Hi, we'd like our own roll-up banner stand for people who do trade fairs, shop promotions and lobby displays. They arrive alone, often by car, and want a big flat print standing up in a minute without tools. Afterwards it has to wind itself right in and go back in its bag. The visible print is 850 mm wide and 2,000 mm high, because that's what our print partners sell. They deliver plain polyester fabric, 240 g/m² and 0.3 mm thick, cut square with nothing sewn or punched. Customers must be able to change the print themselves, by hand.

The bag is already chosen. The base with the print wound in gets a pocket 1 m long and 100 x 100 mm inside. Anything that comes off it goes alongside and can't be longer than 1 m either. Please keep the whole stand under 3.5 kg, and the pull needed to put it up under 30 N. On a level floor it should survive being leaned 10 degrees in any direction, and the top of the print mustn't lean out over the front. It's for indoor use only, but it will sit in hot vans, so allow for 60 °C in storage. I'd expect about 500 outings from it.

We plan on 20,000 a year. It's a mid-priced product: cost matters, but it mustn't look or feel like the throwaway ones. How it's made and who makes it is up to you.

**Design reasoning**

## What the brief fixes

The print sets the width, and the bag sets the depth. Three load cases follow.

- **Fabric pull.** The roller must still pull with the print wound in, yet the hand may feel only 30 N at full height. Print and top rail weigh about 6 N, so the roller may pull some 20 N.
- **Tipping.** At 2.9 kg, with rail and print up high, the centre of gravity is about 430 mm up. Ten degrees needs 430 x tan 10° = 76 mm of footing on every side of it.
- **Support at the top.** 15 N of fabric pull plus 6 N of weight is 21 N. I size the support for 23 N.

## Standing up, yet fitting the bag

| Choice | Taken | Alternative | Why it loses |
|---|---|---|---|
| Footing | shallow base, one foot that swings across | deep base, no foot | needs 2 x 76 = 152 mm of depth; the pocket has 100 |
| Winding | torsion spring of 347 coils | 200 coils of the same wire | for the same pull wound in, 1,590 MPa at full height |
| Winding | spring | hand crank | 16 turns by hand, and a brake to keep the print taut |
| Pole | three 680 mm sections | two of 1,020 mm | longer than 1 m |
| Pole diameter | 16 x 0.9 mm | 12 x 0.9 mm | bends about 50 mm forward, not 20 |
| Print grip | hinged jaw along the rail | taped rail | a second glued edge to clean at each change |

The base is a cassette, 84 mm deep and 60 mm high, on four pads. The foot is 320 mm long and reaches 155 mm or more from the centre of gravity. Its bolt stands behind the roll, because the rivet nut rises 8.2 mm above the cassette's floor and the full roll clears that floor by only 2 mm. Stowed, the 62 mm wide foot lies within the cassette's depth.

## A spring that pulls at both ends of the stroke

The print starts on a radius of 16.9 mm and fills to √(16.9² + 0.3 x 2,000/π) = 21.8 mm. The tightest point of the cassette is 23.6 mm from the axis. The stroke takes 16.4 turns.

The wire is 1.3 mm. Its rate is 7.6 N mm a turn (2π·E·d⁴/64DN, with a free mean diameter of 21.9 mm).

- Full height, 33 turns: 251 N mm, or 251/16.9 = 14.8 N.
- Wound in, 16.6 turns: 126 N mm, or 5.8 N.
- Bending stress at 33 turns: 32 x 251/(π x 1.3³) = 1,160 MPa, and 1,250 MPa when overdrawn to 35.4 turns. I hold the wire below 1,450 MPa.

A plastic core carries the coils, so that they don't sag onto the turning tube. It is 495 mm long in a 500 mm gap. At 60 °C it outgrows the steel shaft by 2.7 mm, which leaves 2.3 mm.

The shaft stands still. Its flat tab sits in one end plate, and the far end of the spring is pinned to it. The roller turns on this shaft at one end and on a pressed-in axle at the other.

## Getting the print in and out

The rail's front face is a lever. Its toe swings 12 degrees past centre and springs the rail body open, and the print's pull draws the toe further shut. I estimate at least 100 N of grip against a pull of about 20 N; that needs testing.

At the bottom, the print is taped to a film leader that stays on the roller. Drawing the rail 250 mm beyond full height brings the joint outside and leaves about a turn of leader on the tube. A pin through the end plate then locks the roller. In use the pin is parked in a grommet.

## Landing the rail

The rail comes down on two lips along the whole cassette. As the roll fills, its front moves 5 mm forward, so the front lip runs on into a round edge that keeps the print on one line. A small lug on each end plate stops the landed rail from tipping forward.

## Keeping the pole upright

The pole passes through a hole in the rear shelf and stands on a lug 45 mm lower. The pull acts about 55 mm ahead of it there: 23 x 55 = 1.3 N m, or 28 N at each support. I rake the pole back half a degree and lean the print back 1.5 degrees, which is 52 mm over its height. Bending and play together take back about 29 mm by estimate.

## Materials and processes at 20,000 a year

This volume pays for dies and moulds, so most of the long pieces are extrusions and most of the shaped ones are mouldings.

| Pieces | Material | Process | What it asks of the shape |
|---|---|---|---|
| Housing, rail body, jaw | aluminium 6063-T6 | extrude, saw, anodise; drill housing and body | near-even walls, open screw ports, a cassette opening over 16 mm for the die's tongue |
| Roller tube | aluminium 6063-T6 | extrude, saw | four inner ribs as keys |
| Pole tubes, sleeves | aluminium 6063-T6 | drawn tube, sawn, anodised | sizes that nest |
| End plates, pole lug, pole tip, friction washer | PA6 | injection mould | thin webs, draft |
| Roller plugs, spring anchor | acetal | injection mould | cored walls; the axle's bore and the anchor's cross hole drilled |
| Cord anchor | PP | injection mould | cored from below |
| Spring core | PP | extrude, cut | one wall thickness |
| Pads, rail caps | TPE | injection mould | barbs that strip from the mould |
| Foot | steel DC01 | stamp, powder coat | simple bends |
| Shaft, locking pin | C10C steel wire | flatten or bend, zinc plate | constant wire area |
| Spring | spring steel | coil, phosphate, oil | gaps for the added turns |
| Print, leader | polyester fabric, PET film | cut from the roll | plain rectangles |

Bought parts are the 6 x 24 axle, eleven 3.5 x 13 tapping screws, an M6 bolt with locking patch, its rivet nut and wave washer, three spring pins, the grommet and the elastic cord that keeps the pole sections together.

## Order of assembly

1. Screw the lug into the housing through the pole hole. Fit rivet nut, pads, friction washer and foot.
2. Build plug, core, spring and anchor on the shaft, and pin the anchor.
3. Press the axle into the loose idler plug, with the hub on an anvil so that the 2 mm web carries no force. Fit both units in the tube and wind on the leader.
4. Screw on the idler plate, fit its grommet, slide in the roller and lock it with its pin.
5. Hold the drive plate 8 mm off the housing, which keeps its 7 mm lug clear. Use it as a key to wind the spring about 35 turns, then push it home and screw it down.
6. Build the pole and stand it in its seat. Tape on the print, clamp it in the rail and fit the caps.
7. Park the pin and run a full stroke.

## Check against the brief

- **Visible print 850 x 2,000 mm:** met, 850 mm wide and 2,000 mm from front lip to rail. The fabric must be cut about 2,060 mm long; the print partners have yet to be asked.
- **Base in 1,000 x 100 x 100 mm:** met, 889 x 88 x 79 mm including the parked pin.
- **Loose parts under 1 m:** met; the longest pole section is about 780 mm with its sleeve.
- **Under 3.5 kg:** met, 2.9 kg.
- **Pull under 30 N:** met by sum, 21 N at full height and about 23 N when overdrawn.
- **Winds itself in:** met by sum, with about 5 N left at the rail after friction on the lip.
- **Ten degrees of lean:** met by sum; it tips at about 20 degrees.
- **Print not leaning forward:** to be tested; I expect about 0.7 degrees backward.
- **One person, no tools, a minute:** no tools are needed; the time is to be tested.
- **Print changed by hand:** no tools are needed, only fresh double-sided tape; the force to open the jaw is to be tested.
- **60 °C:** the core keeps its play; creep of the loaded plastics is to be tested.
- **500 outings:** to be tested, mainly on the spring.
- **Mid price:** not costed; look and feel are to be judged on a finished sample.

Weak spots that stay open:

- There is no brake. A rail that is let go and flies in askew can break an end-plate lug. The roller needs a brake, or the lugs more section.
- Forcing the open jaw past its 70 degree stop can bend it; I estimate that some 20 N at one spot is enough. The jaw or its stop must become stiffer.
- The clamp's squeeze varies widely with extrusion tolerance. Its grip has to be worked out at both limits before the dies are ordered.
- The spring core can slide 5 mm when the cassette is stood on end. Whether a coil can catch in that gap is to be tried.
- The pole joints have little lead-in. The sleeves need a chamfer, which isn't in the model yet.

design.py (build123d, millimetres) builds the pieces and their assembly, and ends with product, the parts list, where each made piece names the folder of its shop programs. Its other words: bodies: what moves as one, the first standing still; joins: how the copies of a body hold; joints: a tree, each at 0 in the pose drawn; after: joints that move first; holds_by: the pair that keeps a setting, or hand, or load; lifts_off: kept on by its weight, or free to be pulled out; flexible: thin and springy; stops: copies that meet at the end of a range; couples: gears, screws, belts and cables; springs: their two ends; cables: drawn only; order: each copy with the way it comes from, and how far; show: about six seconds of the product at work; set: formed after fitting; comes_out: pulls right out; slings: cloth or cord fast to two bodies; bends: pressed aside as the other moves; in_place: wound, tied or threaded where it sits; yearly: how many are made in a year; spec: the ratings, loads, sizes and flows of such a product; turn: leaves its place by turning.

FILE: design.py
"""Single-sided roll-up banner stand: spring roller in an aluminium cassette, swivel foot, three-part pole, clamp rail."""

from math import cos, degrees, pi, radians, sin, sqrt, tan

from build123d import *


DRAFT, ROOT_R = 0.6, 0.6
WALL = 1.6  # of the mouldings
PRESS, RIBS, RIB_D, RIB_L = 0.1, 8, 1.2, 7  # the roller plugs' crush ribs
PLAY = 0.2  # of a running fit
SLACK = 0.5  # where a moulding meets an extruded, drawn or hammered face
END_PLAY = 0.8  # of the roller, at each end

# Cassette: y from the front face, heights from the housing's underside
LENGTH, HEIGHT, FRONT_H = 868, 60, 45
DEPTH, SKIN, FLOOR = 84, 1.1, 1.5
LIP_W, LIP_T, NOSE_Y, ROOF_FRONT, ROOF_BACK = 8, 1.6, 18, 27, 48  # the wound-in rail lands on the front lip and on the roof
GUIDE_Y, GUIDE_DIP = 13, 2  # the lip runs on to a round edge; the banner passes over it as the roll fills, so the rail comes down behind the keepers
SHELF_Y, SHELF_H = 56, 50
PORT_R, PORT_D = 3.4, 2.8  # ports for ST3.5 tapping screws
PORTS = [  # y, height, and the way that each one opens
    (PORT_R, PORT_R, 45),
    (DEPTH - PORT_R, PORT_R, 135),
    (DEPTH - PORT_R, SHELF_H - PORT_R, 225),
    (ROOF_FRONT, HEIGHT - PORT_R, 300),
    (PORT_R, FRONT_H - PORT_R, 315),
]
SCREW_D, SCREW_L, SCREW_HOLE, LUG_HOLE, HEAD_ROOM = 3.5, 13, 4.2, 3.8, 7.5
PLATE_T, PLATE_MARGIN = 4.5, 1.7
RIM = 1.2  # round the recess for the screw heads
KEEPER_L, KEEPER_W, KEEPER_H, KEEPER_AT = 7, 3.5, 5, (-0.5, 49)  # a lug on each plate keeps the wound-in rail from tipping forward
PAD_D, PAD_TIP, PAD_H, PAD_X, PAD_Y = 17, 12, 12, 420, 10.5
PAD_STEM, PAD_BARB = 4, 5
PADS = [(x, y) for y in (PAD_Y, DEPTH - PAD_Y) for x in (-PAD_X, PAD_X)]

# Foot
FOOT_L, FOOT_W, FOOT_H, FOOT_Y = 320, 62, 8, 40
FOOT_T, PIVOT_Y = 2.5, 53  # its bolt stands behind the roll
BOLT_D, BOLT_L, BOLT_HOLE, WASHER_T = 6, 16, 6.6, 0.5  # M6
NUT_HOLE, NUT_HEAD, NUT_HEAD_T, NUT_L, NUT_THREAD, NUT_NECK = 9, 13, 1.5, 9.7, 6.5, 7.2  # M6 blind rivet nut, as set
FRICTION_D, FRICTION_T = 42, PAD_H - FOOT_H

# Roller
ROLL_Y, ROLL_H = 30, 25.5
TUBE_D, TUBE_WALL, TUBE_L = 32, 1, 852
TUBE_BORE = TUBE_D - 2 * TUBE_WALL
KEYS, KEY_W, KEY_H = 4, 2, 1  # ribs in the tube
PLUG_L, PLUG_WALL, FLANGE_D, WEB, BEARING_L = 22, 2.5, 33, 2, 8.5
BOSS_L = (LENGTH - TUBE_L) / 2 - WEB - END_PLAY  # from an end plate to its plug
SHAFT_D, SHAFT_L, HUB_D = 6, 572, 10
AXLE_L, AXLE_CHAMFER, AXLE_HOLE = 24, 0.6, 5.9  # ISO 2338 parallel pin, m6, and its hole in the idler plug
TAB_L, TAB_W, TAB_T = 20, 1.96 * SHAFT_D, 0.4 * SHAFT_D
TAB_OUT, KEY_L = 6, 15  # the drive plate's long socket winds the tab before the plate is screwed down, and its mouth stops the shaft's flare
TAB_END = -LENGTH / 2 - TAB_OUT
LOCK_D, LOCK_L, LOCK_BEND, LOCK_ANGLE, LOCK_NECK, LOCK_TIP = 3.2, 16, 4, 70, 9, 0.5  # locking pin
RING_R, RING_ARC = 9, 290  # its pull ring
LOCK_R, LOCK_PARK = 10, (66, 34)  # its circle on the roller, and where it is kept in use
GROMMET_HOLE, GROMMET_BORE, GROMMET_D, GROMMET_LIP = 5, 3, 8, 1.5  # grips the parked pin

# Spring, as it sits with the banner out: 17 turns of preload and 16 of stroke
WIRE, FREE_COILS, WOUND_TURNS = 1.3, 347, 33
COIL_R, PITCH = 10, 1.36
EYE_R, TANG_L, EYE_TURN = 2.6, 3.5, 30  # a hook at each end goes through a window and is turned round its edge
COILS = FREE_COILS + WOUND_TURNS
SPIGOT_D, SPIGOT_L = 17, 10
SPRING_X = -TUBE_L / 2 + PLUG_L - WEB / 2 + EYE_R
ANCHOR_X = SPRING_X + COILS * PITCH + EYE_R - WEB / 2
CORE_WALL, CORE_RIBS, CORE_L = 1, 3, 495  # between the spigots the coils lie on a core, which rides on the shaft with 5 of end play for heat
CROSS_PIN_D, CROSS_PIN_AT = 2, 9
SHAFT_HOLE_AT = ANCHOR_X + CROSS_PIN_AT - TAB_END

# Banner: it leaves the front of the roller and leans back to the pole
BANNER_W, BANNER_H = 850, 2000
CLOTH, FILM, LEAN = 0.3, 0.15, 1.5
LAYER, LEADER_HALVES = 0.25, 7  # at full height the leader lies three and a half times round the tube
LEADER_RADII = [TUBE_D / 2 + i * LAYER / 2 for i in reversed(range(LEADER_HALVES))]
LAP, TUCK = 90, 15  # degrees that are taped on the leader's free end, and length in the rail
OVERDRAW = 250  # brings that joint out of the slot for a new print, with a turn of leader to spare
WRAP_R = LEADER_RADII[0] + FILM

# Rail: its section is measured from the banner's back and the rail's underside
RAIL_L, RAIL_H, CAP_T = 858, 22, 2.5
RAIL_FRONT, RAIL_BACK, RAIL_WALL, JAW_WALL = -10, 7, 0.8, 1
GROOVE_W, GROOVE_LIP = RAIL_BACK - 2 * RAIL_WALL, 15.4  # takes the pole's hook; its lip lands on the roof
HINGE, BEAD_D, SOCKET_D, NECK_ANGLE, MOUTH = (-4.7, 5.5), 3, 3.3, 125, 108  # the jaw's socket turns on a bead of the body
LEG_Y, KNEE_H, ANVIL_H = -8.2, 18, 3  # the body's front leg and back wall are the clamp's spring
TOE_R, PAST_CENTRE, JAW_OPEN = 0.5, 12, 70  # the jaw's toe is a toggle: it swings down past centre, the way the banner pulls
BITE = 0.6  # the toe springs the body open by this much; both are drawn free
PRONG_L, PRONG_BITE = 8, 0.3  # of the caps
PRONG_H = RAIL_H - RAIL_WALL - GROOVE_W / 2
POCKET = (-GROOVE_W / 2, PRONG_H)
RAIL_DOWN = (FRONT_H - ROLL_H - (WRAP_R - RAIL_FRONT - JAW_WALL / 2) * sin(radians(LEAN))) / cos(radians(LEAN))  # its underside above the roller's axis
RAIL_UP = RAIL_DOWN + BANNER_H

POLE_D, POLE_WALL, POLE_HOLE, POLE_Y, SECTION_L, RAKE = 16, 0.9, 16.5, 68, 680, 0.5
POLE_BORE = POLE_D - 2 * POLE_WALL
SLEEVE_D, SLEEVE_WALL, SLEEVE_L, SLEEVE_IN = 14, 1, 150, 50
LUG_D, LUG_TIP, LUG_FLANGE, LUG_H, COLLAR_H = 10.6, 9.8, 15.5, 16, 12  # the lug goes in through the pole's hole
DOWEL_HOLE, DOWELS = 2.5, (-5.5, 5.5)  # they centre the lug and keep it from turning
HOOK_W, HOOK_T, PEG_HOLE = 8, 3, 3  # a peg on the hook centres the rail
CORD_D, CUP_D, CUP_L, KNOT_D = 3, 10.8, 25, 7
POLE_PIN_AT = 15  # a spring pin holds tip and cord anchor, this far from the tube's end
POLE_L = 3 * SECTION_L
POLE_FOOT = FLOOR + WEB + WALL + LUG_FLANGE / 2 * sin(radians(RAKE))
SHELF_HOLE_Y = round(POLE_Y + (SHELF_H - POLE_FOOT) * tan(radians(RAKE)) + (POLE_HOLE - POLE_D) / 2, 1)  # the pole leans on its front edge
FLOOR_HOLES = [((0, PIVOT_Y), NUT_HOLE), ((0, POLE_Y), LUG_HOLE), *[((x, POLE_Y), DOWEL_HOLE) for x in DOWELS], *[(at, PAD_STEM) for at in PADS]]

CASSETTE = Pos(0, 0, PAD_H)
ROLLER = CASSETTE * Pos(0, ROLL_Y, ROLL_H)
BANNER = ROLLER * Rot(-LEAN, 0, 0)
RAIL = BANNER * Pos(0, -WRAP_R, RAIL_UP)
POLE = CASSETTE * Pos(0, POLE_Y, POLE_FOOT) * Rot(-RAKE, 0, 0)
HOOK = RAIL * Pos(0, RAIL_BACK / 2, RAIL_H - RAIL_WALL)


def post(d, start, end, at=(0, 0), mode=Mode.ADD):
    """A drafted boss or core along z, of diameter d at its start."""
    with Locations(Plane((*at, start), z_dir=(0, 0, end - start))):
        length = abs(end - start)
        Cone(d / 2, d / 2 - length * tan(radians(DRAFT)), length, align=(Align.CENTER, Align.CENTER, Align.MIN), mode=mode)


def seat(d, start, end, at=(0, 0), mode=Mode.ADD):
    """A parallel seat or bore along z."""
    with Locations((*at, (start + end) / 2)):
        Cylinder(d / 2, abs(end - start), mode=mode)


def cross_drilled(piece, z):
    """The piece with a hole for a spring pin, along y at height z."""
    with BuildPart() as drilled:
        add(piece)
        with Locations((0, 0, z)):
            Cylinder(CROSS_PIN_D / 2, POLE_D + 1, rotation=(90, 0, 0), mode=Mode.SUBTRACT)
    return drilled.part


def round_roots(body, z, within, at=(0, 0)):
    """Rounds the roots of the bosses and cups that stand about one axis at height z."""
    circles = body.edges().filter_by(GeomType.CIRCLE)
    fillet([e for e in circles if (e.arc_center - Vector(*at, z)).length < 1e-4 and e.radius < within], ROOT_R)


def corners(sketch):
    """The sharp vertices of a sketch."""
    ends = [(edge @ t, edge % t) for edge in sketch.edges() for t in (0, 1)]
    tangents = {v: [way for point, way in ends if (point - Vector(v)).length < 1e-4] for v in sketch.vertices()}
    return [v for v, ways in tangents.items() if len(ways) == 2 and abs(ways[0].dot(ways[1])) < 0.98]


def make_housing():
    knee = Vector(LIP_W - LIP_T / 2, FRONT_H - LIP_T / 2)
    guide = knee + (GUIDE_Y - LIP_W, -GUIDE_DIP)
    with BuildPart() as housing:
        with BuildSketch(Plane.YZ) as section:
            Polygon((0, 0), (DEPTH, 0), (DEPTH, SHELF_H), (SHELF_Y, SHELF_H), (ROOF_BACK, HEIGHT), (0, HEIGHT), align=None)
            fillet(section.vertices(), PORT_R)
            offset(amount=-SKIN, mode=Mode.SUBTRACT)
            with Locations((0, FRONT_H - PORT_R)):  # the banner's opening
                Rectangle(ROOF_FRONT, HEIGHT, align=Align.MIN, mode=Mode.SUBTRACT)
            with Locations((LIP_W, FRONT_H)):
                SlotOverall(LIP_W - PORT_R + LIP_T / 2, LIP_T, align=Align.MAX)
            SlotCenterPoint((knee + guide) / 2, guide, LIP_T)  # the banner's guide dips, which keeps the opening wide for the die
            with Locations((NOSE_Y, HEIGHT)):
                SlotOverall(ROOF_FRONT - NOSE_Y + LIP_T / 2, LIP_T, align=(Align.MIN, Align.MAX))
            with Locations((PORT_R, 0)):  # the floor is thicker, for the foot
                Rectangle(DEPTH - 2 * PORT_R, FLOOR, align=Align.MIN)
            for y, z, opening in PORTS:
                with Locations((y, z)):
                    Circle(PORT_R)
                    Circle(PORT_D / 2, mode=Mode.SUBTRACT)
                    Polygon((0, 0), (3.5, -2), (3.5, 2), align=None, rotation=opening, mode=Mode.SUBTRACT)
            fillet(corners(section), 0.4)
        extrude(amount=LENGTH / 2, both=True)
        for at, d in FLOOR_HOLES:
            seat(d, 0, FLOOR, at, Mode.SUBTRACT)
        seat(POLE_HOLE, SHELF_H - SKIN, SHELF_H, (0, SHELF_HOLE_Y), Mode.SUBTRACT)
    return housing.part


def end_plate():
    """What both end plates share; z = 0 lies on the housing and +z points outward."""
    m = PLATE_MARGIN
    with BuildPart() as plate:
        with BuildSketch() as outline:
            Polygon((-m, -m), (DEPTH + m, -m), (DEPTH + m, SHELF_H + m), (ROOF_BACK, HEIGHT + m), (-m, HEIGHT + m), align=None)
            fillet(outline.vertices(), PORT_R + m)
        extrude(amount=PLATE_T, taper=DRAFT)
        with BuildSketch(Plane.XY.offset(PLATE_T)):
            offset(outline.sketch, -RIM)
        extrude(amount=WALL - PLATE_T, mode=Mode.SUBTRACT)
        with BuildSketch() as keeper, Locations(KEEPER_AT):  # its sloping top leads the rail in behind it
            Polygon((0, 0), (KEEPER_W, 0), (KEEPER_W, WALL), (1, KEEPER_H), (0, KEEPER_H), align=None)
            fillet(keeper.vertices(), 0.5)
        extrude(amount=KEEPER_L, dir=(0, 0, -1), taper=DRAFT)
        fillet(plate.faces().filter_by(Plane.XY).sort_by(Axis.Z)[1].inner_wires().edges(), ROOT_R)
        for y, z, _ in PORTS:
            seat(SCREW_HOLE, 0, WALL, (y, z), Mode.SUBTRACT)
    return plate.part


def make_drive_plate():
    axis = (ROLL_Y, ROLL_H)
    with BuildPart() as plate:
        add(mirror(end_plate(), Plane.XY, mode=Mode.PRIVATE))
        post(TUBE_D, 0, BOSS_L, axis)  # thrust ring
        post(TUBE_D - 2 * WALL, BOSS_L, 0, axis, Mode.SUBTRACT)
        round_roots(plate, 0, TUBE_D, axis)
        with BuildSketch(), Locations(axis):  # socket for the shaft's tab
            RectangleRounded(TAB_W + 2 * PLUG_WALL, TAB_T + 2 * PLUG_WALL, PLUG_WALL)
        extrude(amount=KEY_L, taper=DRAFT)
        with BuildSketch(Plane.XY.offset(-WALL)), Locations(axis):
            Rectangle(TAB_W + SLACK, TAB_T + SLACK)
        extrude(amount=WALL + KEY_L, taper=-DRAFT, mode=Mode.SUBTRACT)
    return plate.part


def make_idler_plate():
    axis, lock = (ROLL_Y, ROLL_H), (ROLL_Y + LOCK_R, ROLL_H)
    with BuildPart() as plate:
        add(end_plate())
        post(HUB_D, 0, -BOSS_L, axis)  # bearing
        post(HUB_D, 0, PLATE_T, axis)
        for z in (0, WALL):
            round_roots(plate, z, HUB_D, axis)
        seat(SHAFT_D + PLAY, -BOSS_L, PLATE_T, axis, Mode.SUBTRACT)
        post(LOCK_D + 2 * WALL, 0, -BOSS_L, lock)  # guides the locking pin
        round_roots(plate, 0, HUB_D, lock)
        seat(LOCK_D + PLAY, -BOSS_L, WALL, lock, Mode.SUBTRACT)
        seat(GROMMET_HOLE, 0, WALL, LOCK_PARK, Mode.SUBTRACT)
    return plate.part


def make_pad():
    with BuildPart() as pad:
        with BuildSketch(Plane.XZ) as half:
            Polygon((0, -2.5), (3.5, -2.5), (3.7, -PAD_H), (PAD_TIP / 2, -PAD_H), (PAD_D / 2, -2), (PAD_D / 2, 0), (PAD_STEM / 2, 0), (PAD_STEM / 2, FLOOR),
                    (PAD_BARB / 2, FLOOR), (PAD_BARB / 2, FLOOR + 0.5), (1.5, FLOOR + 3), (0, FLOOR + 3), align=None)
            fillet(half.vertices().group_by(Axis.Y)[0], 0.8)
        revolve()
    return pad.part


def make_foot():
    with BuildPart() as foot:
        with BuildSketch(Plane.YZ):  # a flat bar with both tips turned down
            RectangleRounded(FOOT_L, 2 * FOOT_H, 2 * FOOT_T)
            offset(amount=-FOOT_T, mode=Mode.SUBTRACT)
            split(bisect_by=Plane.XZ, keep=Keep.BOTTOM)
        extrude(amount=FOOT_W / 2, both=True)
        seat(BOLT_HOLE, 0, FOOT_H, (0, PIVOT_Y - FOOT_Y), Mode.SUBTRACT)
    return foot.part


def make_friction_washer():
    with BuildPart() as washer:
        post(FRICTION_D, 0, FRICTION_T)
        post(FRICTION_D - 2 * WEB, FRICTION_T, WEB, mode=Mode.SUBTRACT)
        post(NUT_HEAD + SLACK + 2 * WEB, WEB, FRICTION_T)
        round_roots(washer, WEB, FRICTION_D / 2)
        with Locations((0, 0, FRICTION_T / 2)):  # ribs carry the bolt's load out to the rim
            for angle in (0, 60, 120):
                Box(FRICTION_D - WEB, 1.2, FRICTION_T, rotation=(0, 0, angle))
        seat(NUT_HEAD + SLACK, 0, FRICTION_T, mode=Mode.SUBTRACT)  # the rivet nut's head centres it
        seat(HEAD_ROOM, 0, FRICTION_T, (0, POLE_Y - PIVOT_Y), Mode.SUBTRACT)  # and the head of the lug's screw keeps it from turning
    return washer.part


def make_roller_tube():
    with BuildPart() as tube:
        with BuildSketch() as section:
            Circle(TUBE_D / 2)
            Circle(TUBE_BORE / 2, mode=Mode.SUBTRACT)
            with PolarLocations(TUBE_BORE / 2 - KEY_H, KEYS, 45):
                RectangleRounded(KEY_H + 0.8, KEY_W, 0.4, align=(Align.MIN, Align.CENTER))
        extrude(amount=TUBE_L / 2, both=True)
    return tube.part


def plug():
    """What both roller plugs share; z = 0 is the tube's end and +z points into it."""
    with BuildPart() as body:
        post(TUBE_BORE - 0.4, 0, PLUG_L)
        with BuildSketch(), PolarLocations((TUBE_BORE + PRESS - RIB_D) / 2, RIBS, 180 / RIBS):
            Circle(RIB_D / 2)
        extrude(amount=RIB_L)
        with BuildSketch(), PolarLocations(TUBE_BORE / 2 - KEY_H - 0.3, KEYS, 45):  # keyways
            Rectangle(2 * KEY_H, KEY_W + SLACK, align=(Align.MIN, Align.CENTER))
        extrude(amount=PLUG_L, taper=-DRAFT, mode=Mode.SUBTRACT)
        seat(FLANGE_D, -WEB, 0)
    return body.part


def hook_window(side):
    """The window for one of the spring's hooks; the hook bears on its straight edge."""
    edge = side * sqrt((EYE_R - WIRE / 2) ** 2 - (WEB / 2) ** 2)
    with BuildPart() as window:
        with BuildSketch():
            Circle(COIL_R + 1.45)
            Circle(COIL_R - 0.85, mode=Mode.SUBTRACT)
            Polygon(*[(0, edge), (14, edge), (14, side * 18)][::side], align=None, mode=Mode.INTERSECT)
        extrude(amount=WEB / 2 + ROOT_R, both=True)
    return window.part


def make_drive_plug():
    floor = PLUG_L - WEB
    with BuildPart() as body:
        add(plug())
        post(TUBE_BORE - 2 * PLUG_WALL, -WEB, floor, mode=Mode.SUBTRACT)
        post(SPIGOT_D, PLUG_L, PLUG_L + SPIGOT_L)
        post(SPIGOT_D - 2 * WALL, PLUG_L + SPIGOT_L, PLUG_L, mode=Mode.SUBTRACT)
        post(HUB_D, floor, PLUG_L - BEARING_L)
        round_roots(body, floor, TUBE_BORE / 2)
        round_roots(body, PLUG_L, COIL_R)
        seat(SHAFT_D + PLAY, 0, PLUG_L, mode=Mode.SUBTRACT)
        add(Pos(0, 0, floor + WEB / 2) * hook_window(-1), mode=Mode.SUBTRACT)
    return body.part


def idler_moulding():
    with BuildPart() as body:
        add(plug())
        post(TUBE_BORE - 2 * PLUG_WALL, PLUG_L, 0, mode=Mode.SUBTRACT)
        post(HUB_D, 0, AXLE_L / 2 + 2 * WEB)
        round_roots(body, 0, TUBE_BORE / 2 - KEY_H)
        post(SHAFT_D - 0.5, -WEB, AXLE_L / 2, mode=Mode.SUBTRACT)
        with PolarLocations(LOCK_R, KEYS):  # for the locking pin
            Hole((LOCK_D + SLACK) / 2, WEB)
    return body.part


def make_idler_plug():
    with BuildPart() as body:
        add(idler_moulding())
        seat(AXLE_HOLE, -WEB, AXLE_L / 2, mode=Mode.SUBTRACT)  # drilled undersize for the axle
        with Locations((0, 0, AXLE_L / 2 + 0.15 * AXLE_HOLE)):
            Cone(AXLE_HOLE / 2, 0, 0.3 * AXLE_HOLE, mode=Mode.SUBTRACT)
    return body.part


def make_shaft():
    with BuildPart() as shaft:
        with BuildSketch():  # the flattened tab
            Rectangle(TAB_W, TAB_T)
        extrude(amount=TAB_L)
        with BuildSketch(Plane.XY.offset(TAB_L)):
            Rectangle(TAB_W, TAB_T)
        with BuildSketch(Plane.XY.offset(TAB_L + 1.2 * SHAFT_D)):
            Circle(SHAFT_D / 2)
        loft()
        seat(SHAFT_D, TAB_L + 1.2 * SHAFT_D, SHAFT_L)
    return cross_drilled(shaft.part, SHAFT_HOLE_AT)


def make_spring():
    length = COILS * PITCH
    with BuildPart() as spring:
        seat(2 * COIL_R + WIRE, -WIRE / 2, length + WIRE / 2)
        seat(2 * COIL_R - WIRE, -WIRE / 2, length + WIRE / 2, mode=Mode.SUBTRACT)
        for z, way in ((0, -1), (length, 1)):
            with BuildLine(Plane.YZ.offset(COIL_R)) as hook:
                ThreePointArc((0, z), (way * EYE_R, z + way * EYE_R), (0, z + 2 * way * EYE_R))
                Line((0, z + 2 * way * EYE_R), (-way * TANG_L, z + 2 * way * EYE_R))
            with BuildSketch(hook.line ^ 0):
                Circle(WIRE / 2 - 0.01)
            sweep(path=hook.line)
    return spring.part


def make_spring_core():
    with BuildPart() as core:
        with BuildSketch() as section:
            Circle(SPIGOT_D / 2)
            Circle(SPIGOT_D / 2 - CORE_WALL, mode=Mode.SUBTRACT)
            with PolarLocations((SHAFT_D + PLAY) / 2, CORE_RIBS, 90):
                Rectangle((SPIGOT_D - CORE_WALL - SHAFT_D - PLAY) / 2, CORE_WALL, align=(Align.MIN, Align.CENTER))
            fillet(corners(section), 0.4)
        extrude(amount=CORE_L)
    return core.part


def anchor_moulding():
    with BuildPart() as anchor:
        post(TUBE_BORE - 2 * KEY_H - 0.8, 0, WEB)  # this disc centres the shaft between the tube's ribs
        post(SPIGOT_D, 0, -SPIGOT_L)
        post(SPIGOT_D - 2 * WALL, -SPIGOT_L, 0, mode=Mode.SUBTRACT)
        post(HUB_D + 0.5, WEB, CROSS_PIN_AT + 4)
        round_roots(anchor, WEB, COIL_R)
        round_roots(anchor, 0, COIL_R)
        post(SHAFT_D + SLACK, 0, CROSS_PIN_AT + 4, mode=Mode.SUBTRACT)
        add(Pos(0, 0, WEB / 2) * hook_window(1), mode=Mode.SUBTRACT)
    return anchor.part


def make_spring_anchor():
    return cross_drilled(anchor_moulding(), CROSS_PIN_AT)


def make_locking_pin():
    with BuildPart() as pin:
        with BuildLine() as path:
            Line((0, 0, -LOCK_L), (0, 0, 0))
            bend = Rot(90, 0, 0) * JernArc((0, 0), (0, 1), LOCK_BEND, -LOCK_ANGLE, mode=Mode.PRIVATE)
            neck = Line(bend @ 1, bend @ 1 + bend % 1 * LOCK_NECK)
            ring = Plane(neck @ 1, x_dir=neck % 1, z_dir=(neck % 1).cross(Vector(0, 1, 0)))  # it stands off the plate, for a fingertip
            add([bend, ring * JernArc((0, 0), (1, 0), RING_R, RING_ARC, mode=Mode.PRIVATE)])
        with BuildSketch(Plane.XY.offset(-LOCK_L)):
            Circle(LOCK_D / 2)
        sweep(path=path.wire())
        chamfer([end.edge() for end in pin.faces().filter_by(GeomType.PLANE)], LOCK_TIP)
    return pin.part

def make_grommet():
    with BuildPart() as grommet:
        seat(GROMMET_D, -GROMMET_LIP, 0)
        seat(GROMMET_D, WALL, WALL + GROMMET_LIP)
        fillet(grommet.edges().filter_by(GeomType.CIRCLE), 0.6)
        seat(GROMMET_HOLE, 0, WALL)
        seat(GROMMET_BORE, -GROMMET_LIP, WALL + GROMMET_LIP, mode=Mode.SUBTRACT)
    return grommet.part


def make_leader():
    with BuildPart() as leader:
        with BuildSketch(Plane.YZ):
            with BuildLine():  # a spiral from its free end, at the roller's front, in to the half turn that is taped on the tube
                at, way = Vector(FILM / 2 - WRAP_R, 0), Vector(0, -1)
                for radius in LEADER_RADII:
                    at, way = JernArc(at, way, radius + FILM / 2, 180) @ 1, -way
                    if radius > TUBE_D / 2:
                        at = Line(at, at + way * LAYER) @ 1
            trace(line_width=FILM)
        extrude(amount=BANNER_W / 2, both=True)
    return leader.part


def make_banner():
    with BuildPart() as banner:
        with BuildSketch() as edge, Locations((0, -WRAP_R - CLOTH / 2)):
            Rectangle(BANNER_W, CLOTH)
        revolve(axis=Axis.X, revolution_arc=LAP)
        extrude(edge.sketch, RAIL_UP + TUCK)
    return banner.part


def make_rail_body():
    w, roof = RAIL_WALL, RAIL_H - RAIL_WALL / 2
    bead = (HINGE[0] + (SOCKET_D - BEAD_D) / 2, HINGE[1])  # the toe's force holds it against the back of the socket
    elbow = (LEG_Y, bead[1] + (LEG_Y - bead[0]) * tan(radians(NECK_ANGLE)))
    with BuildPart() as rail:
        with BuildSketch(Plane.YZ) as section:
            with BuildLine():
                FilletPolyline(bead, elbow, (LEG_Y, KNEE_H), (LEG_Y + roof - KNEE_H, roof), (RAIL_BACK - w / 2, roof), (RAIL_BACK - w / 2, GROOVE_LIP), radius=w)
                Line((w / 2, roof), (w / 2, ANVIL_H))
                Line((w / 2, TUCK + w / 2), (POCKET[0] - w, TUCK + w / 2))  # squares the banner's edge and carries the caps' prongs
            trace(line_width=w)
            with Locations(bead):
                Circle(BEAD_D / 2)
            with Locations((w, ANVIL_H)):  # a rib under the toe kinks the cloth
                SlotOverall(1.5 * w, w, align=(Align.MAX, Align.CENTER))
            fillet(corners(section), 0.2)
        extrude(amount=RAIL_L / 2, both=True)
        seat(PEG_HOLE, RAIL_H - w, RAIL_H, (0, RAIL_BACK / 2), Mode.SUBTRACT)
    return rail.part


def make_rail_jaw():
    w, ring = JAW_WALL, SOCKET_D / 2 + JAW_WALL
    toe = (BITE - CLOTH - TOE_R - HINGE[0]) / cos(radians(PAST_CENTRE))
    with BuildPart() as jaw:
        with BuildSketch(Plane.YZ) as section:
            with Locations((RAIL_FRONT, 0)):  # the rail's face is the lever; a fingertip gets behind its top edge
                RectangleRounded(w, RAIL_H, 0.4, align=Align.MIN)
            with Locations((LEG_Y - RAIL_WALL / 2, KNEE_H - w)):  # stops on the body
                SlotOverall(1.2 * w, w, align=(Align.MAX, Align.CENTER))
            with Locations(HINGE):
                Circle(ring)
                Rectangle(HINGE[0] - RAIL_FRONT, w, align=(Align.MAX, Align.CENTER))
                with Locations(Rot(0, 0, -PAST_CENTRE) * Pos(toe / 2)):
                    SlotCenterToCenter(toe, 2 * TOE_R)
                Circle(SOCKET_D / 2, mode=Mode.SUBTRACT)
                with Locations(Rot(0, 0, NECK_ANGLE - JAW_OPEN / 2)):  # the socket's mouth, in which the bead's neck swings
                    mouth = ring * tan(radians(MOUTH / 2))
                    Polygon((0, 0), (ring + 0.1, -mouth), (ring + 0.1, mouth), align=None, mode=Mode.SUBTRACT)
            fillet(corners(section), 0.2)
        extrude(amount=RAIL_L / 2, both=True)
    return jaw.part


def make_left_cap():
    core, barb = (GROOVE_W - PLAY) / 2, GROOVE_W / 2 + PRONG_BITE
    with BuildPart() as cap:
        with BuildSketch() as outline:
            Polygon((RAIL_FRONT, 0), (LEG_Y, 0), (RAIL_WALL, ANVIL_H - 1), (RAIL_WALL, GROOVE_LIP), (RAIL_BACK, GROOVE_LIP), (RAIL_BACK, RAIL_H), (RAIL_FRONT, RAIL_H), align=None)
            fillet(outline.vertices(), RAIL_WALL)
        extrude(amount=-CAP_T)
        fillet(cap.edges().group_by(Axis.Z)[0], 0.6)
        with BuildSketch(Plane.XZ.offset(-PRONG_H)), Locations((POCKET[0], 0)):  # a hollow prong with two ring barbs grips the body
            Polygon((1, 0), (core, 0), (core, 1), (barb, 1.5), (core, PRONG_L / 2), (barb, PRONG_L / 2 + 0.5), (core - 0.3, PRONG_L), (1.1, PRONG_L), align=None)
        revolve(axis=Axis((*POCKET, 0), (0, 0, 1)))
        post(2 * core, 0, PRONG_L, (RAIL_BACK / 2, PRONG_H))  # a plain one in the groove keeps the cap straight
        post(2.2, PRONG_L, 0, (RAIL_BACK / 2, PRONG_H), Mode.SUBTRACT)
    return cap.part


def make_right_cap():
    return mirror(make_left_cap(), Plane.XY)


def make_pole_lug():
    with BuildPart() as lug:
        seat(LUG_FLANGE, 0, WEB)
        with Locations((0, 0, (WEB + LUG_H) / 2)):
            Cone(LUG_D / 2, LUG_TIP / 2, LUG_H - WEB)
        chamfer(lug.edges().group_by(Axis.Z)[-1], 1)
        for flute in PolarLocations(LUG_D / 2, 6).local_locations:
            post(3, LUG_H, WEB, tuple(flute.position)[:2], Mode.SUBTRACT)
        post(PORT_D + 0.1, 0, LUG_H - WEB, mode=Mode.SUBTRACT)
        for x in DOWELS:
            seat(DOWEL_HOLE - 0.1, 0.3 - FLOOR, 0, (x, 0))
    return lug.part


def plain_tube(d, wall, length):
    with BuildPart() as tube:
        seat(d, 0, length)
        seat(d - 2 * wall, 0, length, mode=Mode.SUBTRACT)
    return tube.part


def make_middle_tube():
    return plain_tube(POLE_D, POLE_WALL, SECTION_L)


def make_end_tube():
    return cross_drilled(make_middle_tube(), POLE_PIN_AT)


def make_pole_sleeve():
    return plain_tube(SLEEVE_D, SLEEVE_WALL, SLEEVE_L)  # without the dimples of its crimp


def tip_moulding():
    hook = (POLE.inverse() * HOOK).position
    reach, rise = -hook.Y, hook.Z - POLE_L
    with BuildPart() as tip:
        post(POLE_D, 0, COLLAR_H)
        with BuildSketch():  # a deep web carries the hook
            Rectangle(HOOK_T, reach, align=(Align.CENTER, Align.MAX))
        extrude(amount=COLLAR_H, taper=DRAFT)
        with BuildSketch(), Locations((0, -reach)):
            RectangleRounded(HOOK_W, HOOK_T, 1.4)
        extrude(amount=rise, taper=DRAFT)
        post(PEG_HOLE - SLACK, rise, rise + 1.5, (0, -reach))
        chamfer(tip.edges().group_by(Axis.Z)[-1], 0.4)
        post(POLE_BORE - PLAY, 0, -CUP_L)
        post(CUP_D, COLLAR_H, WALL - CUP_L, mode=Mode.SUBTRACT)  # takes the cord's upper knot
        round_roots(tip, WALL - CUP_L, CUP_D / 2)
        seat(CORD_D + PLAY, -CUP_L, 0, mode=Mode.SUBTRACT)
    return tip.part


def make_pole_tip():
    return cross_drilled(tip_moulding(), -POLE_PIN_AT)


def cup_moulding():
    with BuildPart() as cup:
        seat(POLE_D, -WALL, 0)  # the tube stands on this flange
        post(POLE_BORE - PLAY, 0, CUP_L)
        post(CUP_D, -WALL, CUP_L - WALL, mode=Mode.SUBTRACT)  # takes the lower knot, and stands over the lug
        round_roots(cup, CUP_L - WALL, CUP_D / 2)
        seat(CORD_D + PLAY, 0, CUP_L, mode=Mode.SUBTRACT)
    return cup.part


def make_cord_anchor():
    return cross_drilled(cup_moulding(), POLE_PIN_AT)


def make_cord_knot():
    with BuildPart() as knot:
        Sphere(KNOT_D / 2)  # a stopper knot
    return knot.part


def make_screw():
    with BuildPart() as screw:
        with BuildSketch(Plane.XZ):
            Polygon((0, -SCREW_L), (0.35, -SCREW_L), (SCREW_D / 2, 2.8 - SCREW_L), (SCREW_D / 2, 0), (3.3, 0), (3.3, 1.7), (2.25, 2.9), (0, 2.9), align=None)
        revolve()
        with Locations((0, 0, 2.9)):  # cross recess
            Box(3.6, 0.8, 3, mode=Mode.SUBTRACT)
            Box(0.8, 3.6, 3, mode=Mode.SUBTRACT)
    return screw.part


def make_foot_bolt():
    with BuildPart() as bolt:
        seat(10.5, 0, 3.3)
        fillet(bolt.edges().group_by(Axis.Z)[-1], 2.8)
        seat(BOLT_D, 0, -BOLT_L)
        with BuildSketch(Plane.XY.offset(3.3)):
            RegularPolygon(2, 6, major_radius=False)
        extrude(amount=-2.1, mode=Mode.SUBTRACT)
    return bolt.part


def make_rivet_nut():
    with BuildPart() as nut:
        seat(NUT_HEAD, -NUT_HEAD_T, 0)
        seat(NUT_HOLE, 0, NUT_L)
        seat(1.35 * NUT_HOLE, FLOOR, FLOOR + 1.6)  # the folded neck
        seat(BOLT_D, 0, NUT_L, mode=Mode.SUBTRACT)
        seat(NUT_NECK, -NUT_HEAD_T, NUT_L - NUT_THREAD, mode=Mode.SUBTRACT)
    return nut.part


def make_wave_washer():
    return plain_tube(12, 2.8, WASHER_T)  # M6, pressed flat


def make_axle():
    with BuildPart() as axle:
        seat(SHAFT_D, 0, AXLE_L)
        chamfer(axle.edges().filter_by(GeomType.CIRCLE), AXLE_CHAMFER)
    return axle.part


def spring_pin(length):
    with BuildPart() as pin:
        Cylinder(CROSS_PIN_D / 2, length)
        chamfer(pin.edges().filter_by(GeomType.CIRCLE), 0.2)
        Cylinder(CROSS_PIN_D / 2 - 0.4, length, mode=Mode.SUBTRACT)
        with Locations((0, -CROSS_PIN_D / 2)):
            Box(0.24, CROSS_PIN_D, length, mode=Mode.SUBTRACT)
    return pin.part


def make_cross_pin():
    return spring_pin(HUB_D)


def make_pole_pin():
    return spring_pin(POLE_D)


def along(x):
    """Lays a piece's z along the cassette, at x."""
    return Plane.YZ.offset(x).location


def on_pole(z):
    return POLE * Pos(0, 0, z)


FLIP = Rot(180, 0, 0)
KNOT_SEAT = WALL + sqrt(KNOT_D**2 - (CORD_D + PLAY) ** 2) / 2
KNOTS = (CUP_L - KNOT_SEAT, POLE_L - CUP_L + KNOT_SEAT)
PARK = CASSETTE * along(LENGTH / 2) * Pos(*LOCK_PARK)

if __name__ == "__main__":
    screw, pad, knot = make_screw(), make_pad(), make_cord_knot()
    end_tube, sleeve, pole_pin = make_end_tube(), make_pole_sleeve(), make_pole_pin()
    assembly = Compound(children=[
        CASSETTE * make_housing(),  # Housing-1
        CASSETTE * along(-LENGTH / 2) * make_drive_plate(),  # Drive plate-1
        CASSETTE * along(LENGTH / 2) * make_idler_plate(),  # Idler plate-1
        *[CASSETTE * along(LENGTH / 2 + WALL) * Pos(y, z) * screw for y, z, _ in PORTS],  # Screw
        *[CASSETTE * along(-LENGTH / 2 - WALL) * Pos(y, z) * FLIP * screw for y, z, _ in PORTS],  # Screw
        CASSETTE * Pos(0, POLE_Y) * FLIP * screw,  # Screw-11
        CASSETTE * Pos(0, POLE_Y, FLOOR) * make_pole_lug(),  # Pole lug-1
        *[CASSETTE * Pos(x, y) * pad for x, y in PADS],  # Pad
        Pos(0, FOOT_Y, 0) * make_foot(),  # Foot-1
        Pos(0, PIVOT_Y, FOOT_H) * make_friction_washer(),  # Friction washer-1
        Pos(0, PIVOT_Y, FOOT_H - FOOT_T - WASHER_T) * make_wave_washer(),  # Wave washer-1
        Pos(0, PIVOT_Y, FOOT_H - FOOT_T - WASHER_T) * FLIP * make_foot_bolt(),  # Foot bolt-1
        CASSETTE * Pos(0, PIVOT_Y) * make_rivet_nut(),  # Rivet nut-1
        ROLLER * along(0) * make_roller_tube(),  # Roller tube-1
        ROLLER * along(-TUBE_L / 2) * make_drive_plug(),  # Drive plug-1
        ROLLER * along(TUBE_L / 2) * FLIP * make_idler_plug(),  # Idler plug-1
        ROLLER * along(TUBE_L / 2 - AXLE_L / 2) * make_axle(),  # Axle-1
        ROLLER * along(TAB_END) * make_shaft(),  # Shaft-1
        ROLLER * along(SPRING_X) * make_spring(),  # Spring-1
        ROLLER * along(ANCHOR_X - SPIGOT_L - CORE_L - SLACK) * make_spring_core(),  # Spring core-1
        ROLLER * along(ANCHOR_X) * make_spring_anchor(),  # Spring anchor-1
        ROLLER * along(ANCHOR_X + CROSS_PIN_AT) * Rot(90, 0, 0) * make_cross_pin(),  # Cross pin-1
        PARK * make_grommet(),  # Grommet-1
        PARK * Pos(0, 0, WALL + GROMMET_LIP) * Rot(0, 0, -90) * make_locking_pin(),  # Locking pin-1
        BANNER * make_leader(),  # Leader-1
        BANNER * make_banner(),  # Banner-1
        RAIL * make_rail_body(),  # Rail body-1
        RAIL * make_rail_jaw(),  # Rail jaw-1
        RAIL * along(-RAIL_L / 2) * make_left_cap(),  # Left cap-1
        RAIL * along(RAIL_L / 2) * make_right_cap(),  # Right cap-1
        POLE * end_tube,  # End tube-1
        on_pole(SECTION_L) * make_middle_tube(),  # Middle tube-1
        on_pole(POLE_L) * FLIP * end_tube,  # End tube-2
        *[on_pole(i * SECTION_L - SLEEVE_IN) * sleeve for i in (1, 2)],  # Pole sleeve
        on_pole(POLE_L) * make_pole_tip(),  # Pole tip-1
        POLE * make_cord_anchor(),  # Cord anchor-1
        *[on_pole(z) * Rot(90, 0, 0) * pole_pin for z in (POLE_PIN_AT, POLE_L - POLE_PIN_AT)],  # Pole pin
        *[on_pole(z) * knot for z in KNOTS],  # Cord knot
    ])


def made(name, material, finish, **more):
    return {name: {"folder": name.lower().replace(" ", "_"), "material": material, "finish": finish, **more}}


def winding(turns):
    """The banner's height at each of these whole turns of the roller."""
    return [{"move": {"draw": turn * 360 / TURN}, "seconds": seconds} for turn in turns for seconds in (0.001, 0.12)]


ALUMINIUM, ACETAL = "aluminium 6063-T6", "acetal (POM)"
LEFT, RIGHT, UP, DOWN = [-1, 0, 0], [1, 0, 0], [0, 0, 1], [0, 0, -1]
BANNER_UP, POLE_UP, STROKE, CAP_OFF = BANNER.z_axis.direction, POLE.z_axis.direction, RAIL_UP - RAIL_DOWN, PRONG_L + 2
FULL_R = sqrt(WRAP_R**2 + CLOTH * STROKE / pi)  # of the roll, with the banner wound in
TURN = degrees(2 / (WRAP_R + FULL_R))  # of the roller, for a millimetre of banner

product = {
    "name": "Roll-up banner stand",
    "yearly": 20000,
    "pieces": {
        **made("Housing", ALUMINIUM, "aluminium"),
        **made("Drive plate", "PA6", "black plastic"),
        **made("Idler plate", "PA6", "black plastic"),
        **made("Pole lug", "PA6", "black plastic"),
        **made("Pad", "TPE", "black rubber"),
        **made("Foot", "steel DC01", "dark grey paint"),
        **made("Friction washer", "PA6", "black plastic"),
        **made("Roller tube", ALUMINIUM, "aluminium"),
        **made("Drive plug", ACETAL, "white plastic"),
        **made("Idler plug", ACETAL, "white plastic"),
        **made("Shaft", "cold-heading steel C10C", "zinc steel"),
        **made("Spring", "spring steel", "blackened steel", flexible=True),
        **made("Spring core", "PP", "white plastic"),
        **made("Spring anchor", ACETAL, "white plastic"),
        **made("Locking pin", "cold-heading steel C10C", "zinc steel"),
        **made("Leader", "PET", "white plastic", flexible=True),
        **made("Banner", "fabric", "white fabric"),
        **made("Rail body", ALUMINIUM, "aluminium", flexible=True),
        **made("Rail jaw", ALUMINIUM, "aluminium"),
        **made("Left cap", "TPE", "grey plastic"),
        **made("Right cap", "TPE", "grey plastic"),
        **made("End tube", ALUMINIUM, "aluminium"),
        **made("Middle tube", ALUMINIUM, "aluminium"),
        **made("Pole sleeve", ALUMINIUM, "aluminium"),
        **made("Pole tip", "PA6", "black plastic"),
        **made("Cord anchor", "PP", "black plastic"),
        "Axle": {"bought": "ISO2338 6x24"},
        "Screw": {"bought": "TAPPING 3.5x13"},
        "Foot bolt": {"bought": "button head screw ISO 7380 M6 x 16 with nylon locking patch", "material": "zinc steel", "finish": "zinc steel", "grams": 4.8,
                      "threads": [{"male": True, "d": BOLT_D, "pitch": 1, "from": [0, 0, 0], "to": [0, 0, -BOLT_L]}]},
        "Rivet nut": {"bought": "blind rivet nut M6, flat head, sheet 0.5-3, steel", "material": "zinc steel", "finish": "zinc steel", "grams": 4.3, "set": True,
                      "threads": [{"male": False, "d": BOLT_D, "pitch": 1, "from": [0, 0, NUT_L - NUT_THREAD], "to": [0, 0, NUT_L]}]},
        "Wave washer": {"bought": "DIN137 M6"},
        "Cross pin": {"bought": "slotted spring pin ISO 8752 2 x 10, heavy duty, 2.82 kN", "material": "spring steel", "finish": "oiled spring steel", "grams": 0.15, "flexible": True},
        "Pole pin": {"bought": "slotted spring pin ISO 8752 2 x 16, heavy duty, 2.82 kN", "material": "spring steel", "finish": "oiled spring steel", "grams": 0.24, "flexible": True},
        "Grommet": {"bought": "rubber grommet for a 5 mm hole, 5 x 3, 1.5 mm panel", "material": "rubber", "finish": "black rubber", "grams": 0.2, "flexible": True},
        "Cord knot": {"bought": "elastic cord 3 mm, knotted end", "material": "rubber", "finish": "black rubber"},  # both knots and the cable are one cord
    },
    "bodies": {
        "cassette": ["Housing-1"],
        "foot": ["Foot-1"],
        "roller": ["Roller tube-1", "Drive plug-1", "Idler plug-1", "Axle-1", "Leader-1"],
        "locking pin": ["Locking pin-1"],
        "rail": ["Rail body-1"],
        "jaw": ["Rail jaw-1"],
        "left cap": ["Left cap-1"],
        "right cap": ["Right cap-1"],
        "lower pole": ["End tube-1", "Pole sleeve-1", "Cord anchor-1", "Pole pin-1", "Cord knot-1"],
        "middle pole": ["Middle tube-1", "Pole sleeve-2"],
        "upper pole": ["End tube-2", "Pole tip-1", "Pole pin-2", "Cord knot-2"],
    },
    "joins": [
        *[[f"Pad-{i}", "Housing-1", "snap"] for i in range(1, 5)],
        ["Grommet-1", "Idler plate-1", "snap"],
        ["Rivet nut-1", "Housing-1", "crimp"],
        # The plugs are a push fit, whose crush ribs only take up play: keys carry the torque, and the end plates shut them in
        ["Drive plug-1", "Roller tube-1", "press"],
        ["Idler plug-1", "Roller tube-1", "press"],
        ["Axle-1", "Idler plug-1", "press"],  # 0.1 tight, down to the end of its hole; it carries no torque
        *[["Cross pin-1", copy, "press"] for copy in ("Shaft-1", "Spring anchor-1")],
        *[["Pole pin-1", copy, "press"] for copy in ("End tube-1", "Cord anchor-1")],
        *[["Pole pin-2", copy, "press"] for copy in ("End tube-2", "Pole tip-1")],
        ["Leader-1", "Roller tube-1", "glue"],  # double-sided tape
        ["Banner-1", "Leader-1", "glue"],  # double-sided tape
        ["Rail body-1", "Banner-1", "clamp"],  # the body springs against the jaw's toe, with the banner between them
        ["Pole sleeve-1", "End tube-1", "crimp"],
        ["Pole sleeve-2", "Middle tube-1", "crimp"],
    ],
    "joints": [
        # The bolt is tightened until the wave washer lies flat, and its patch locks it there.
        {"name": "swivel", "type": "hinge", "on": "cassette", "moves": "foot", "at": [0, PIVOT_Y, FOOT_H], "axis": UP, "holds_by": ["Friction washer-1", "Foot-1"]},
        {"name": "wind", "type": "hinge", "on": "cassette", "moves": "roller", "at": ROLLER.position, "axis": LEFT},
        # The pin is parked in its grommet. For winding the spring or for a new print it goes into the roller, whose torque holds it there
        {"name": "locking pin", "type": "slide", "on": "cassette", "moves": "locking pin", "at": PARK.position, "axis": RIGHT, "range": [0, LOCK_L + 2],
         "comes_out": True, "holds_by": ["Locking pin-1", "Grommet-1"]},
        # The rail has no track: a hand lifts it off the hook and draws it forward, or turns the hook aside, and guides it down
        {"name": "draw", "type": "slide", "on": "cassette", "moves": "rail", "at": RAIL.position, "axis": BANNER_UP, "range": [-STROKE, OVERDRAW],
         "after": {"pole.turn": 90}, "lifts_off": True, "holds_by": "hand"},
        {"name": "left cap", "type": "slide", "on": "rail", "moves": "left cap", "at": (RAIL * Pos(-RAIL_L / 2, *POCKET)).position, "axis": LEFT, "range": [0, CAP_OFF],
         "comes_out": True, "holds_by": ["Left cap-1", "Rail body-1"]},
        {"name": "right cap", "type": "slide", "on": "rail", "moves": "right cap", "at": (RAIL * Pos(RAIL_L / 2, *POCKET)).position, "axis": RIGHT, "range": [0, CAP_OFF],
         "comes_out": True, "holds_by": ["Right cap-1", "Rail body-1"]},
        {"name": "clamp", "type": "hinge", "on": "rail", "moves": "jaw", "at": (RAIL * Pos(0, *HINGE)).position, "axis": RIGHT, "range": [0, JAW_OPEN],
         "holds_by": ["Rail jaw-1", "Rail body-1"]},
        # The pole's weight keeps it seated; it turns as soon as the rail is lifted, and comes out once the rail is down
        {"name": "pole", "type": "turn-slide", "on": "cassette", "moves": "lower pole", "at": POLE.position, "axis": POLE_UP,
         "range": {"slide": [0, SHELF_H], "turn": [-180, 180]}, "comes_out": True, "holds_by": "hand", "after": {"draw": -STROKE}},
        # The cord draws these two joints shut; they also turn, and fold on the cord when pulled apart
        {"name": "lower joint", "type": "slide", "on": "lower pole", "moves": "middle pole", "at": on_pole(SECTION_L).position, "axis": POLE_UP,
         "range": [0, SLEEVE_L - SLEEVE_IN], "comes_out": True, "holds_by": "hand", "after": {"draw": -STROKE}},
        {"name": "upper joint", "type": "slide", "on": "middle pole", "moves": "upper pole", "at": on_pole(2 * SECTION_L).position, "axis": POLE_UP,
         "range": [0, SLEEVE_L - SLEEVE_IN], "comes_out": True, "holds_by": "hand", "after": {"draw": -STROKE}},
    ],
    "stops": [
        *[{"joint": "draw", "at": -STROKE, "between": [copy, "Housing-1"]} for copy in ("Rail jaw-1", "Rail body-1")],
        {"joint": "clamp", "at": 0, "between": ["Rail jaw-1", "Rail body-1"]},
    ],
    "bends": [["Rail body-1", "Rail jaw-1"]],
    # The banner is the belt between roller and rail; the ratio is the mean over the growing roll
    "couples": [{"follows": "wind", "drive": "draw", "ratio": TURN, "between": ["Leader-1", "Rail body-1"], "belt": "Banner-1"}],
    "slings": [["Banner-1", "roller", "rail"]],

    "springs": [{"copy": "Spring-1",
                 "from": ["roller", (ROLLER * Pos(SPRING_X - 2 * EYE_R, COIL_R, TANG_L)).position],
                 "to": ["cassette", (ROLLER * Pos(SPRING_X + COILS * PITCH + 2 * EYE_R, COIL_R, -TANG_L)).position]}],
    "cables": [{"d": CORD_D, "finish": "black rubber", "through": [["lower pole", on_pole(KNOTS[0]).position, POLE_UP], ["upper pole", on_pole(KNOTS[1]).position, POLE_UP]]}],
    "order": [
        {"put": ["Housing-1"]},
        {"put": ["Pole lug-1"], "from": POLE_UP, "travel": SHELF_H + 10},  # on the end of a tube, through the pole's hole
        {"put": ["Screw-11", "Rivet nut-1", "Pad-1", "Pad-2", "Pad-3", "Pad-4"], "from": DOWN, "travel": 20},
        *[{"put": [copy], "from": DOWN, "travel": 25} for copy in ("Friction washer-1", "Foot-1", "Wave washer-1", "Foot bolt-1")],
        {"group": "spring unit", "steps": [
            {"put": ["Shaft-1"]},
            *[{"put": [copy], "from": RIGHT, "travel": SHAFT_L} for copy in ("Drive plug-1", "Spring core-1")],
            *[{"put": [copy], "turn": {"at": ROLLER.position, "axis": LEFT, "angle": EYE_TURN}, "from": RIGHT, "travel": SHAFT_L} for copy in ("Spring-1", "Spring anchor-1")],
            {"put": ["Cross pin-1"], "from": UP, "travel": 20}]},
        # The axle is pressed into the loose plug, whose hub stands on an anvil inside the skirt, so the web carries none of the force.
        {"group": "idler unit", "steps": [
            {"put": ["Idler plug-1"]},
            {"put": ["Axle-1"], "from": RIGHT, "travel": 25}]},
        {"group": "roller", "steps": [
            {"put": ["Roller tube-1"]},
            {"put": ["@spring unit"], "from": LEFT, "travel": SHAFT_L},
            {"put": ["@idler unit"], "from": RIGHT, "travel": 30},  # by a hollow ram on the flange's rim, clear of axle and web
            {"put": ["Leader-1"], "in_place": "wound"}]},
        {"put": ["Idler plate-1"], "from": RIGHT, "travel": 20},
        {"put": ["Grommet-1", *[f"Screw-{i}" for i in range(1, 6)]], "from": RIGHT, "travel": 20},
        {"put": ["@roller"], "from": LEFT, "travel": LENGTH + 20},
        # The pin first locks the roller, with the leader's end outside; it is parked once the banner is fitted
        {"put": ["Locking pin-1"], "from": RIGHT, "travel": 30},
        # Held 8 mm off the housing, the plate is the key that winds the spring; it is then pushed home.
        {"put": ["Drive plate-1"], "from": LEFT, "travel": 25},
        {"put": [f"Screw-{i}" for i in range(6, 11)], "from": LEFT, "travel": 20},
        {"group": "pole", "steps": [
            {"put": ["End tube-1"]},
            *[{"put": [copy], "from": POLE_UP, "travel": SLEEVE_L} for copy in ("Pole sleeve-1", "Middle tube-1", "Pole sleeve-2", "End tube-2", "Pole tip-1")],
            {"put": ["Cord anchor-1"], "from": -POLE_UP, "travel": 30},
            {"put": ["Cord knot-1", "Cord knot-2"], "in_place": "tied"},
            {"put": ["Pole pin-1", "Pole pin-2"], "from": POLE.y_axis.direction, "travel": 20}]},
        {"put": ["@pole"], "from": POLE_UP, "travel": 60},
        {"put": ["Banner-1"], "in_place": "wound"},
        # The rail is fitted on a table and then hung on the pole
        {"put": ["Rail body-1"], "from": BANNER_UP, "travel": 30},
        # The jaw slides onto its bead hanging open, and is then pressed shut
        {"put": ["Rail jaw-1"], "from": RIGHT, "travel": RAIL_L + 10},
        {"put": ["Left cap-1"], "from": LEFT, "travel": 15},
        {"put": ["Right cap-1"], "from": RIGHT, "travel": 15},
    ],
    "spec": {"size": [889, FOOT_L, 2080], "grams": 2900, "loads": [{"on": "Pole tip-1", "newtons": 23, "way": DOWN, "at": HOOK.position}]},
    "show": [
        *winding([1]),
        {"move": {"pole.turn": 90}, "seconds": 0.6},
        *winding(range(0, -11, -1)),
        {"move": {"swivel": 90}, "seconds": 0.8},
        {"move": {"swivel": 0}, "seconds": 0.8},
        *winding(range(-9, 2)),
        {"move": {"pole.turn": 0}, "seconds": 0.6},
        *winding([0]),
    ],
}
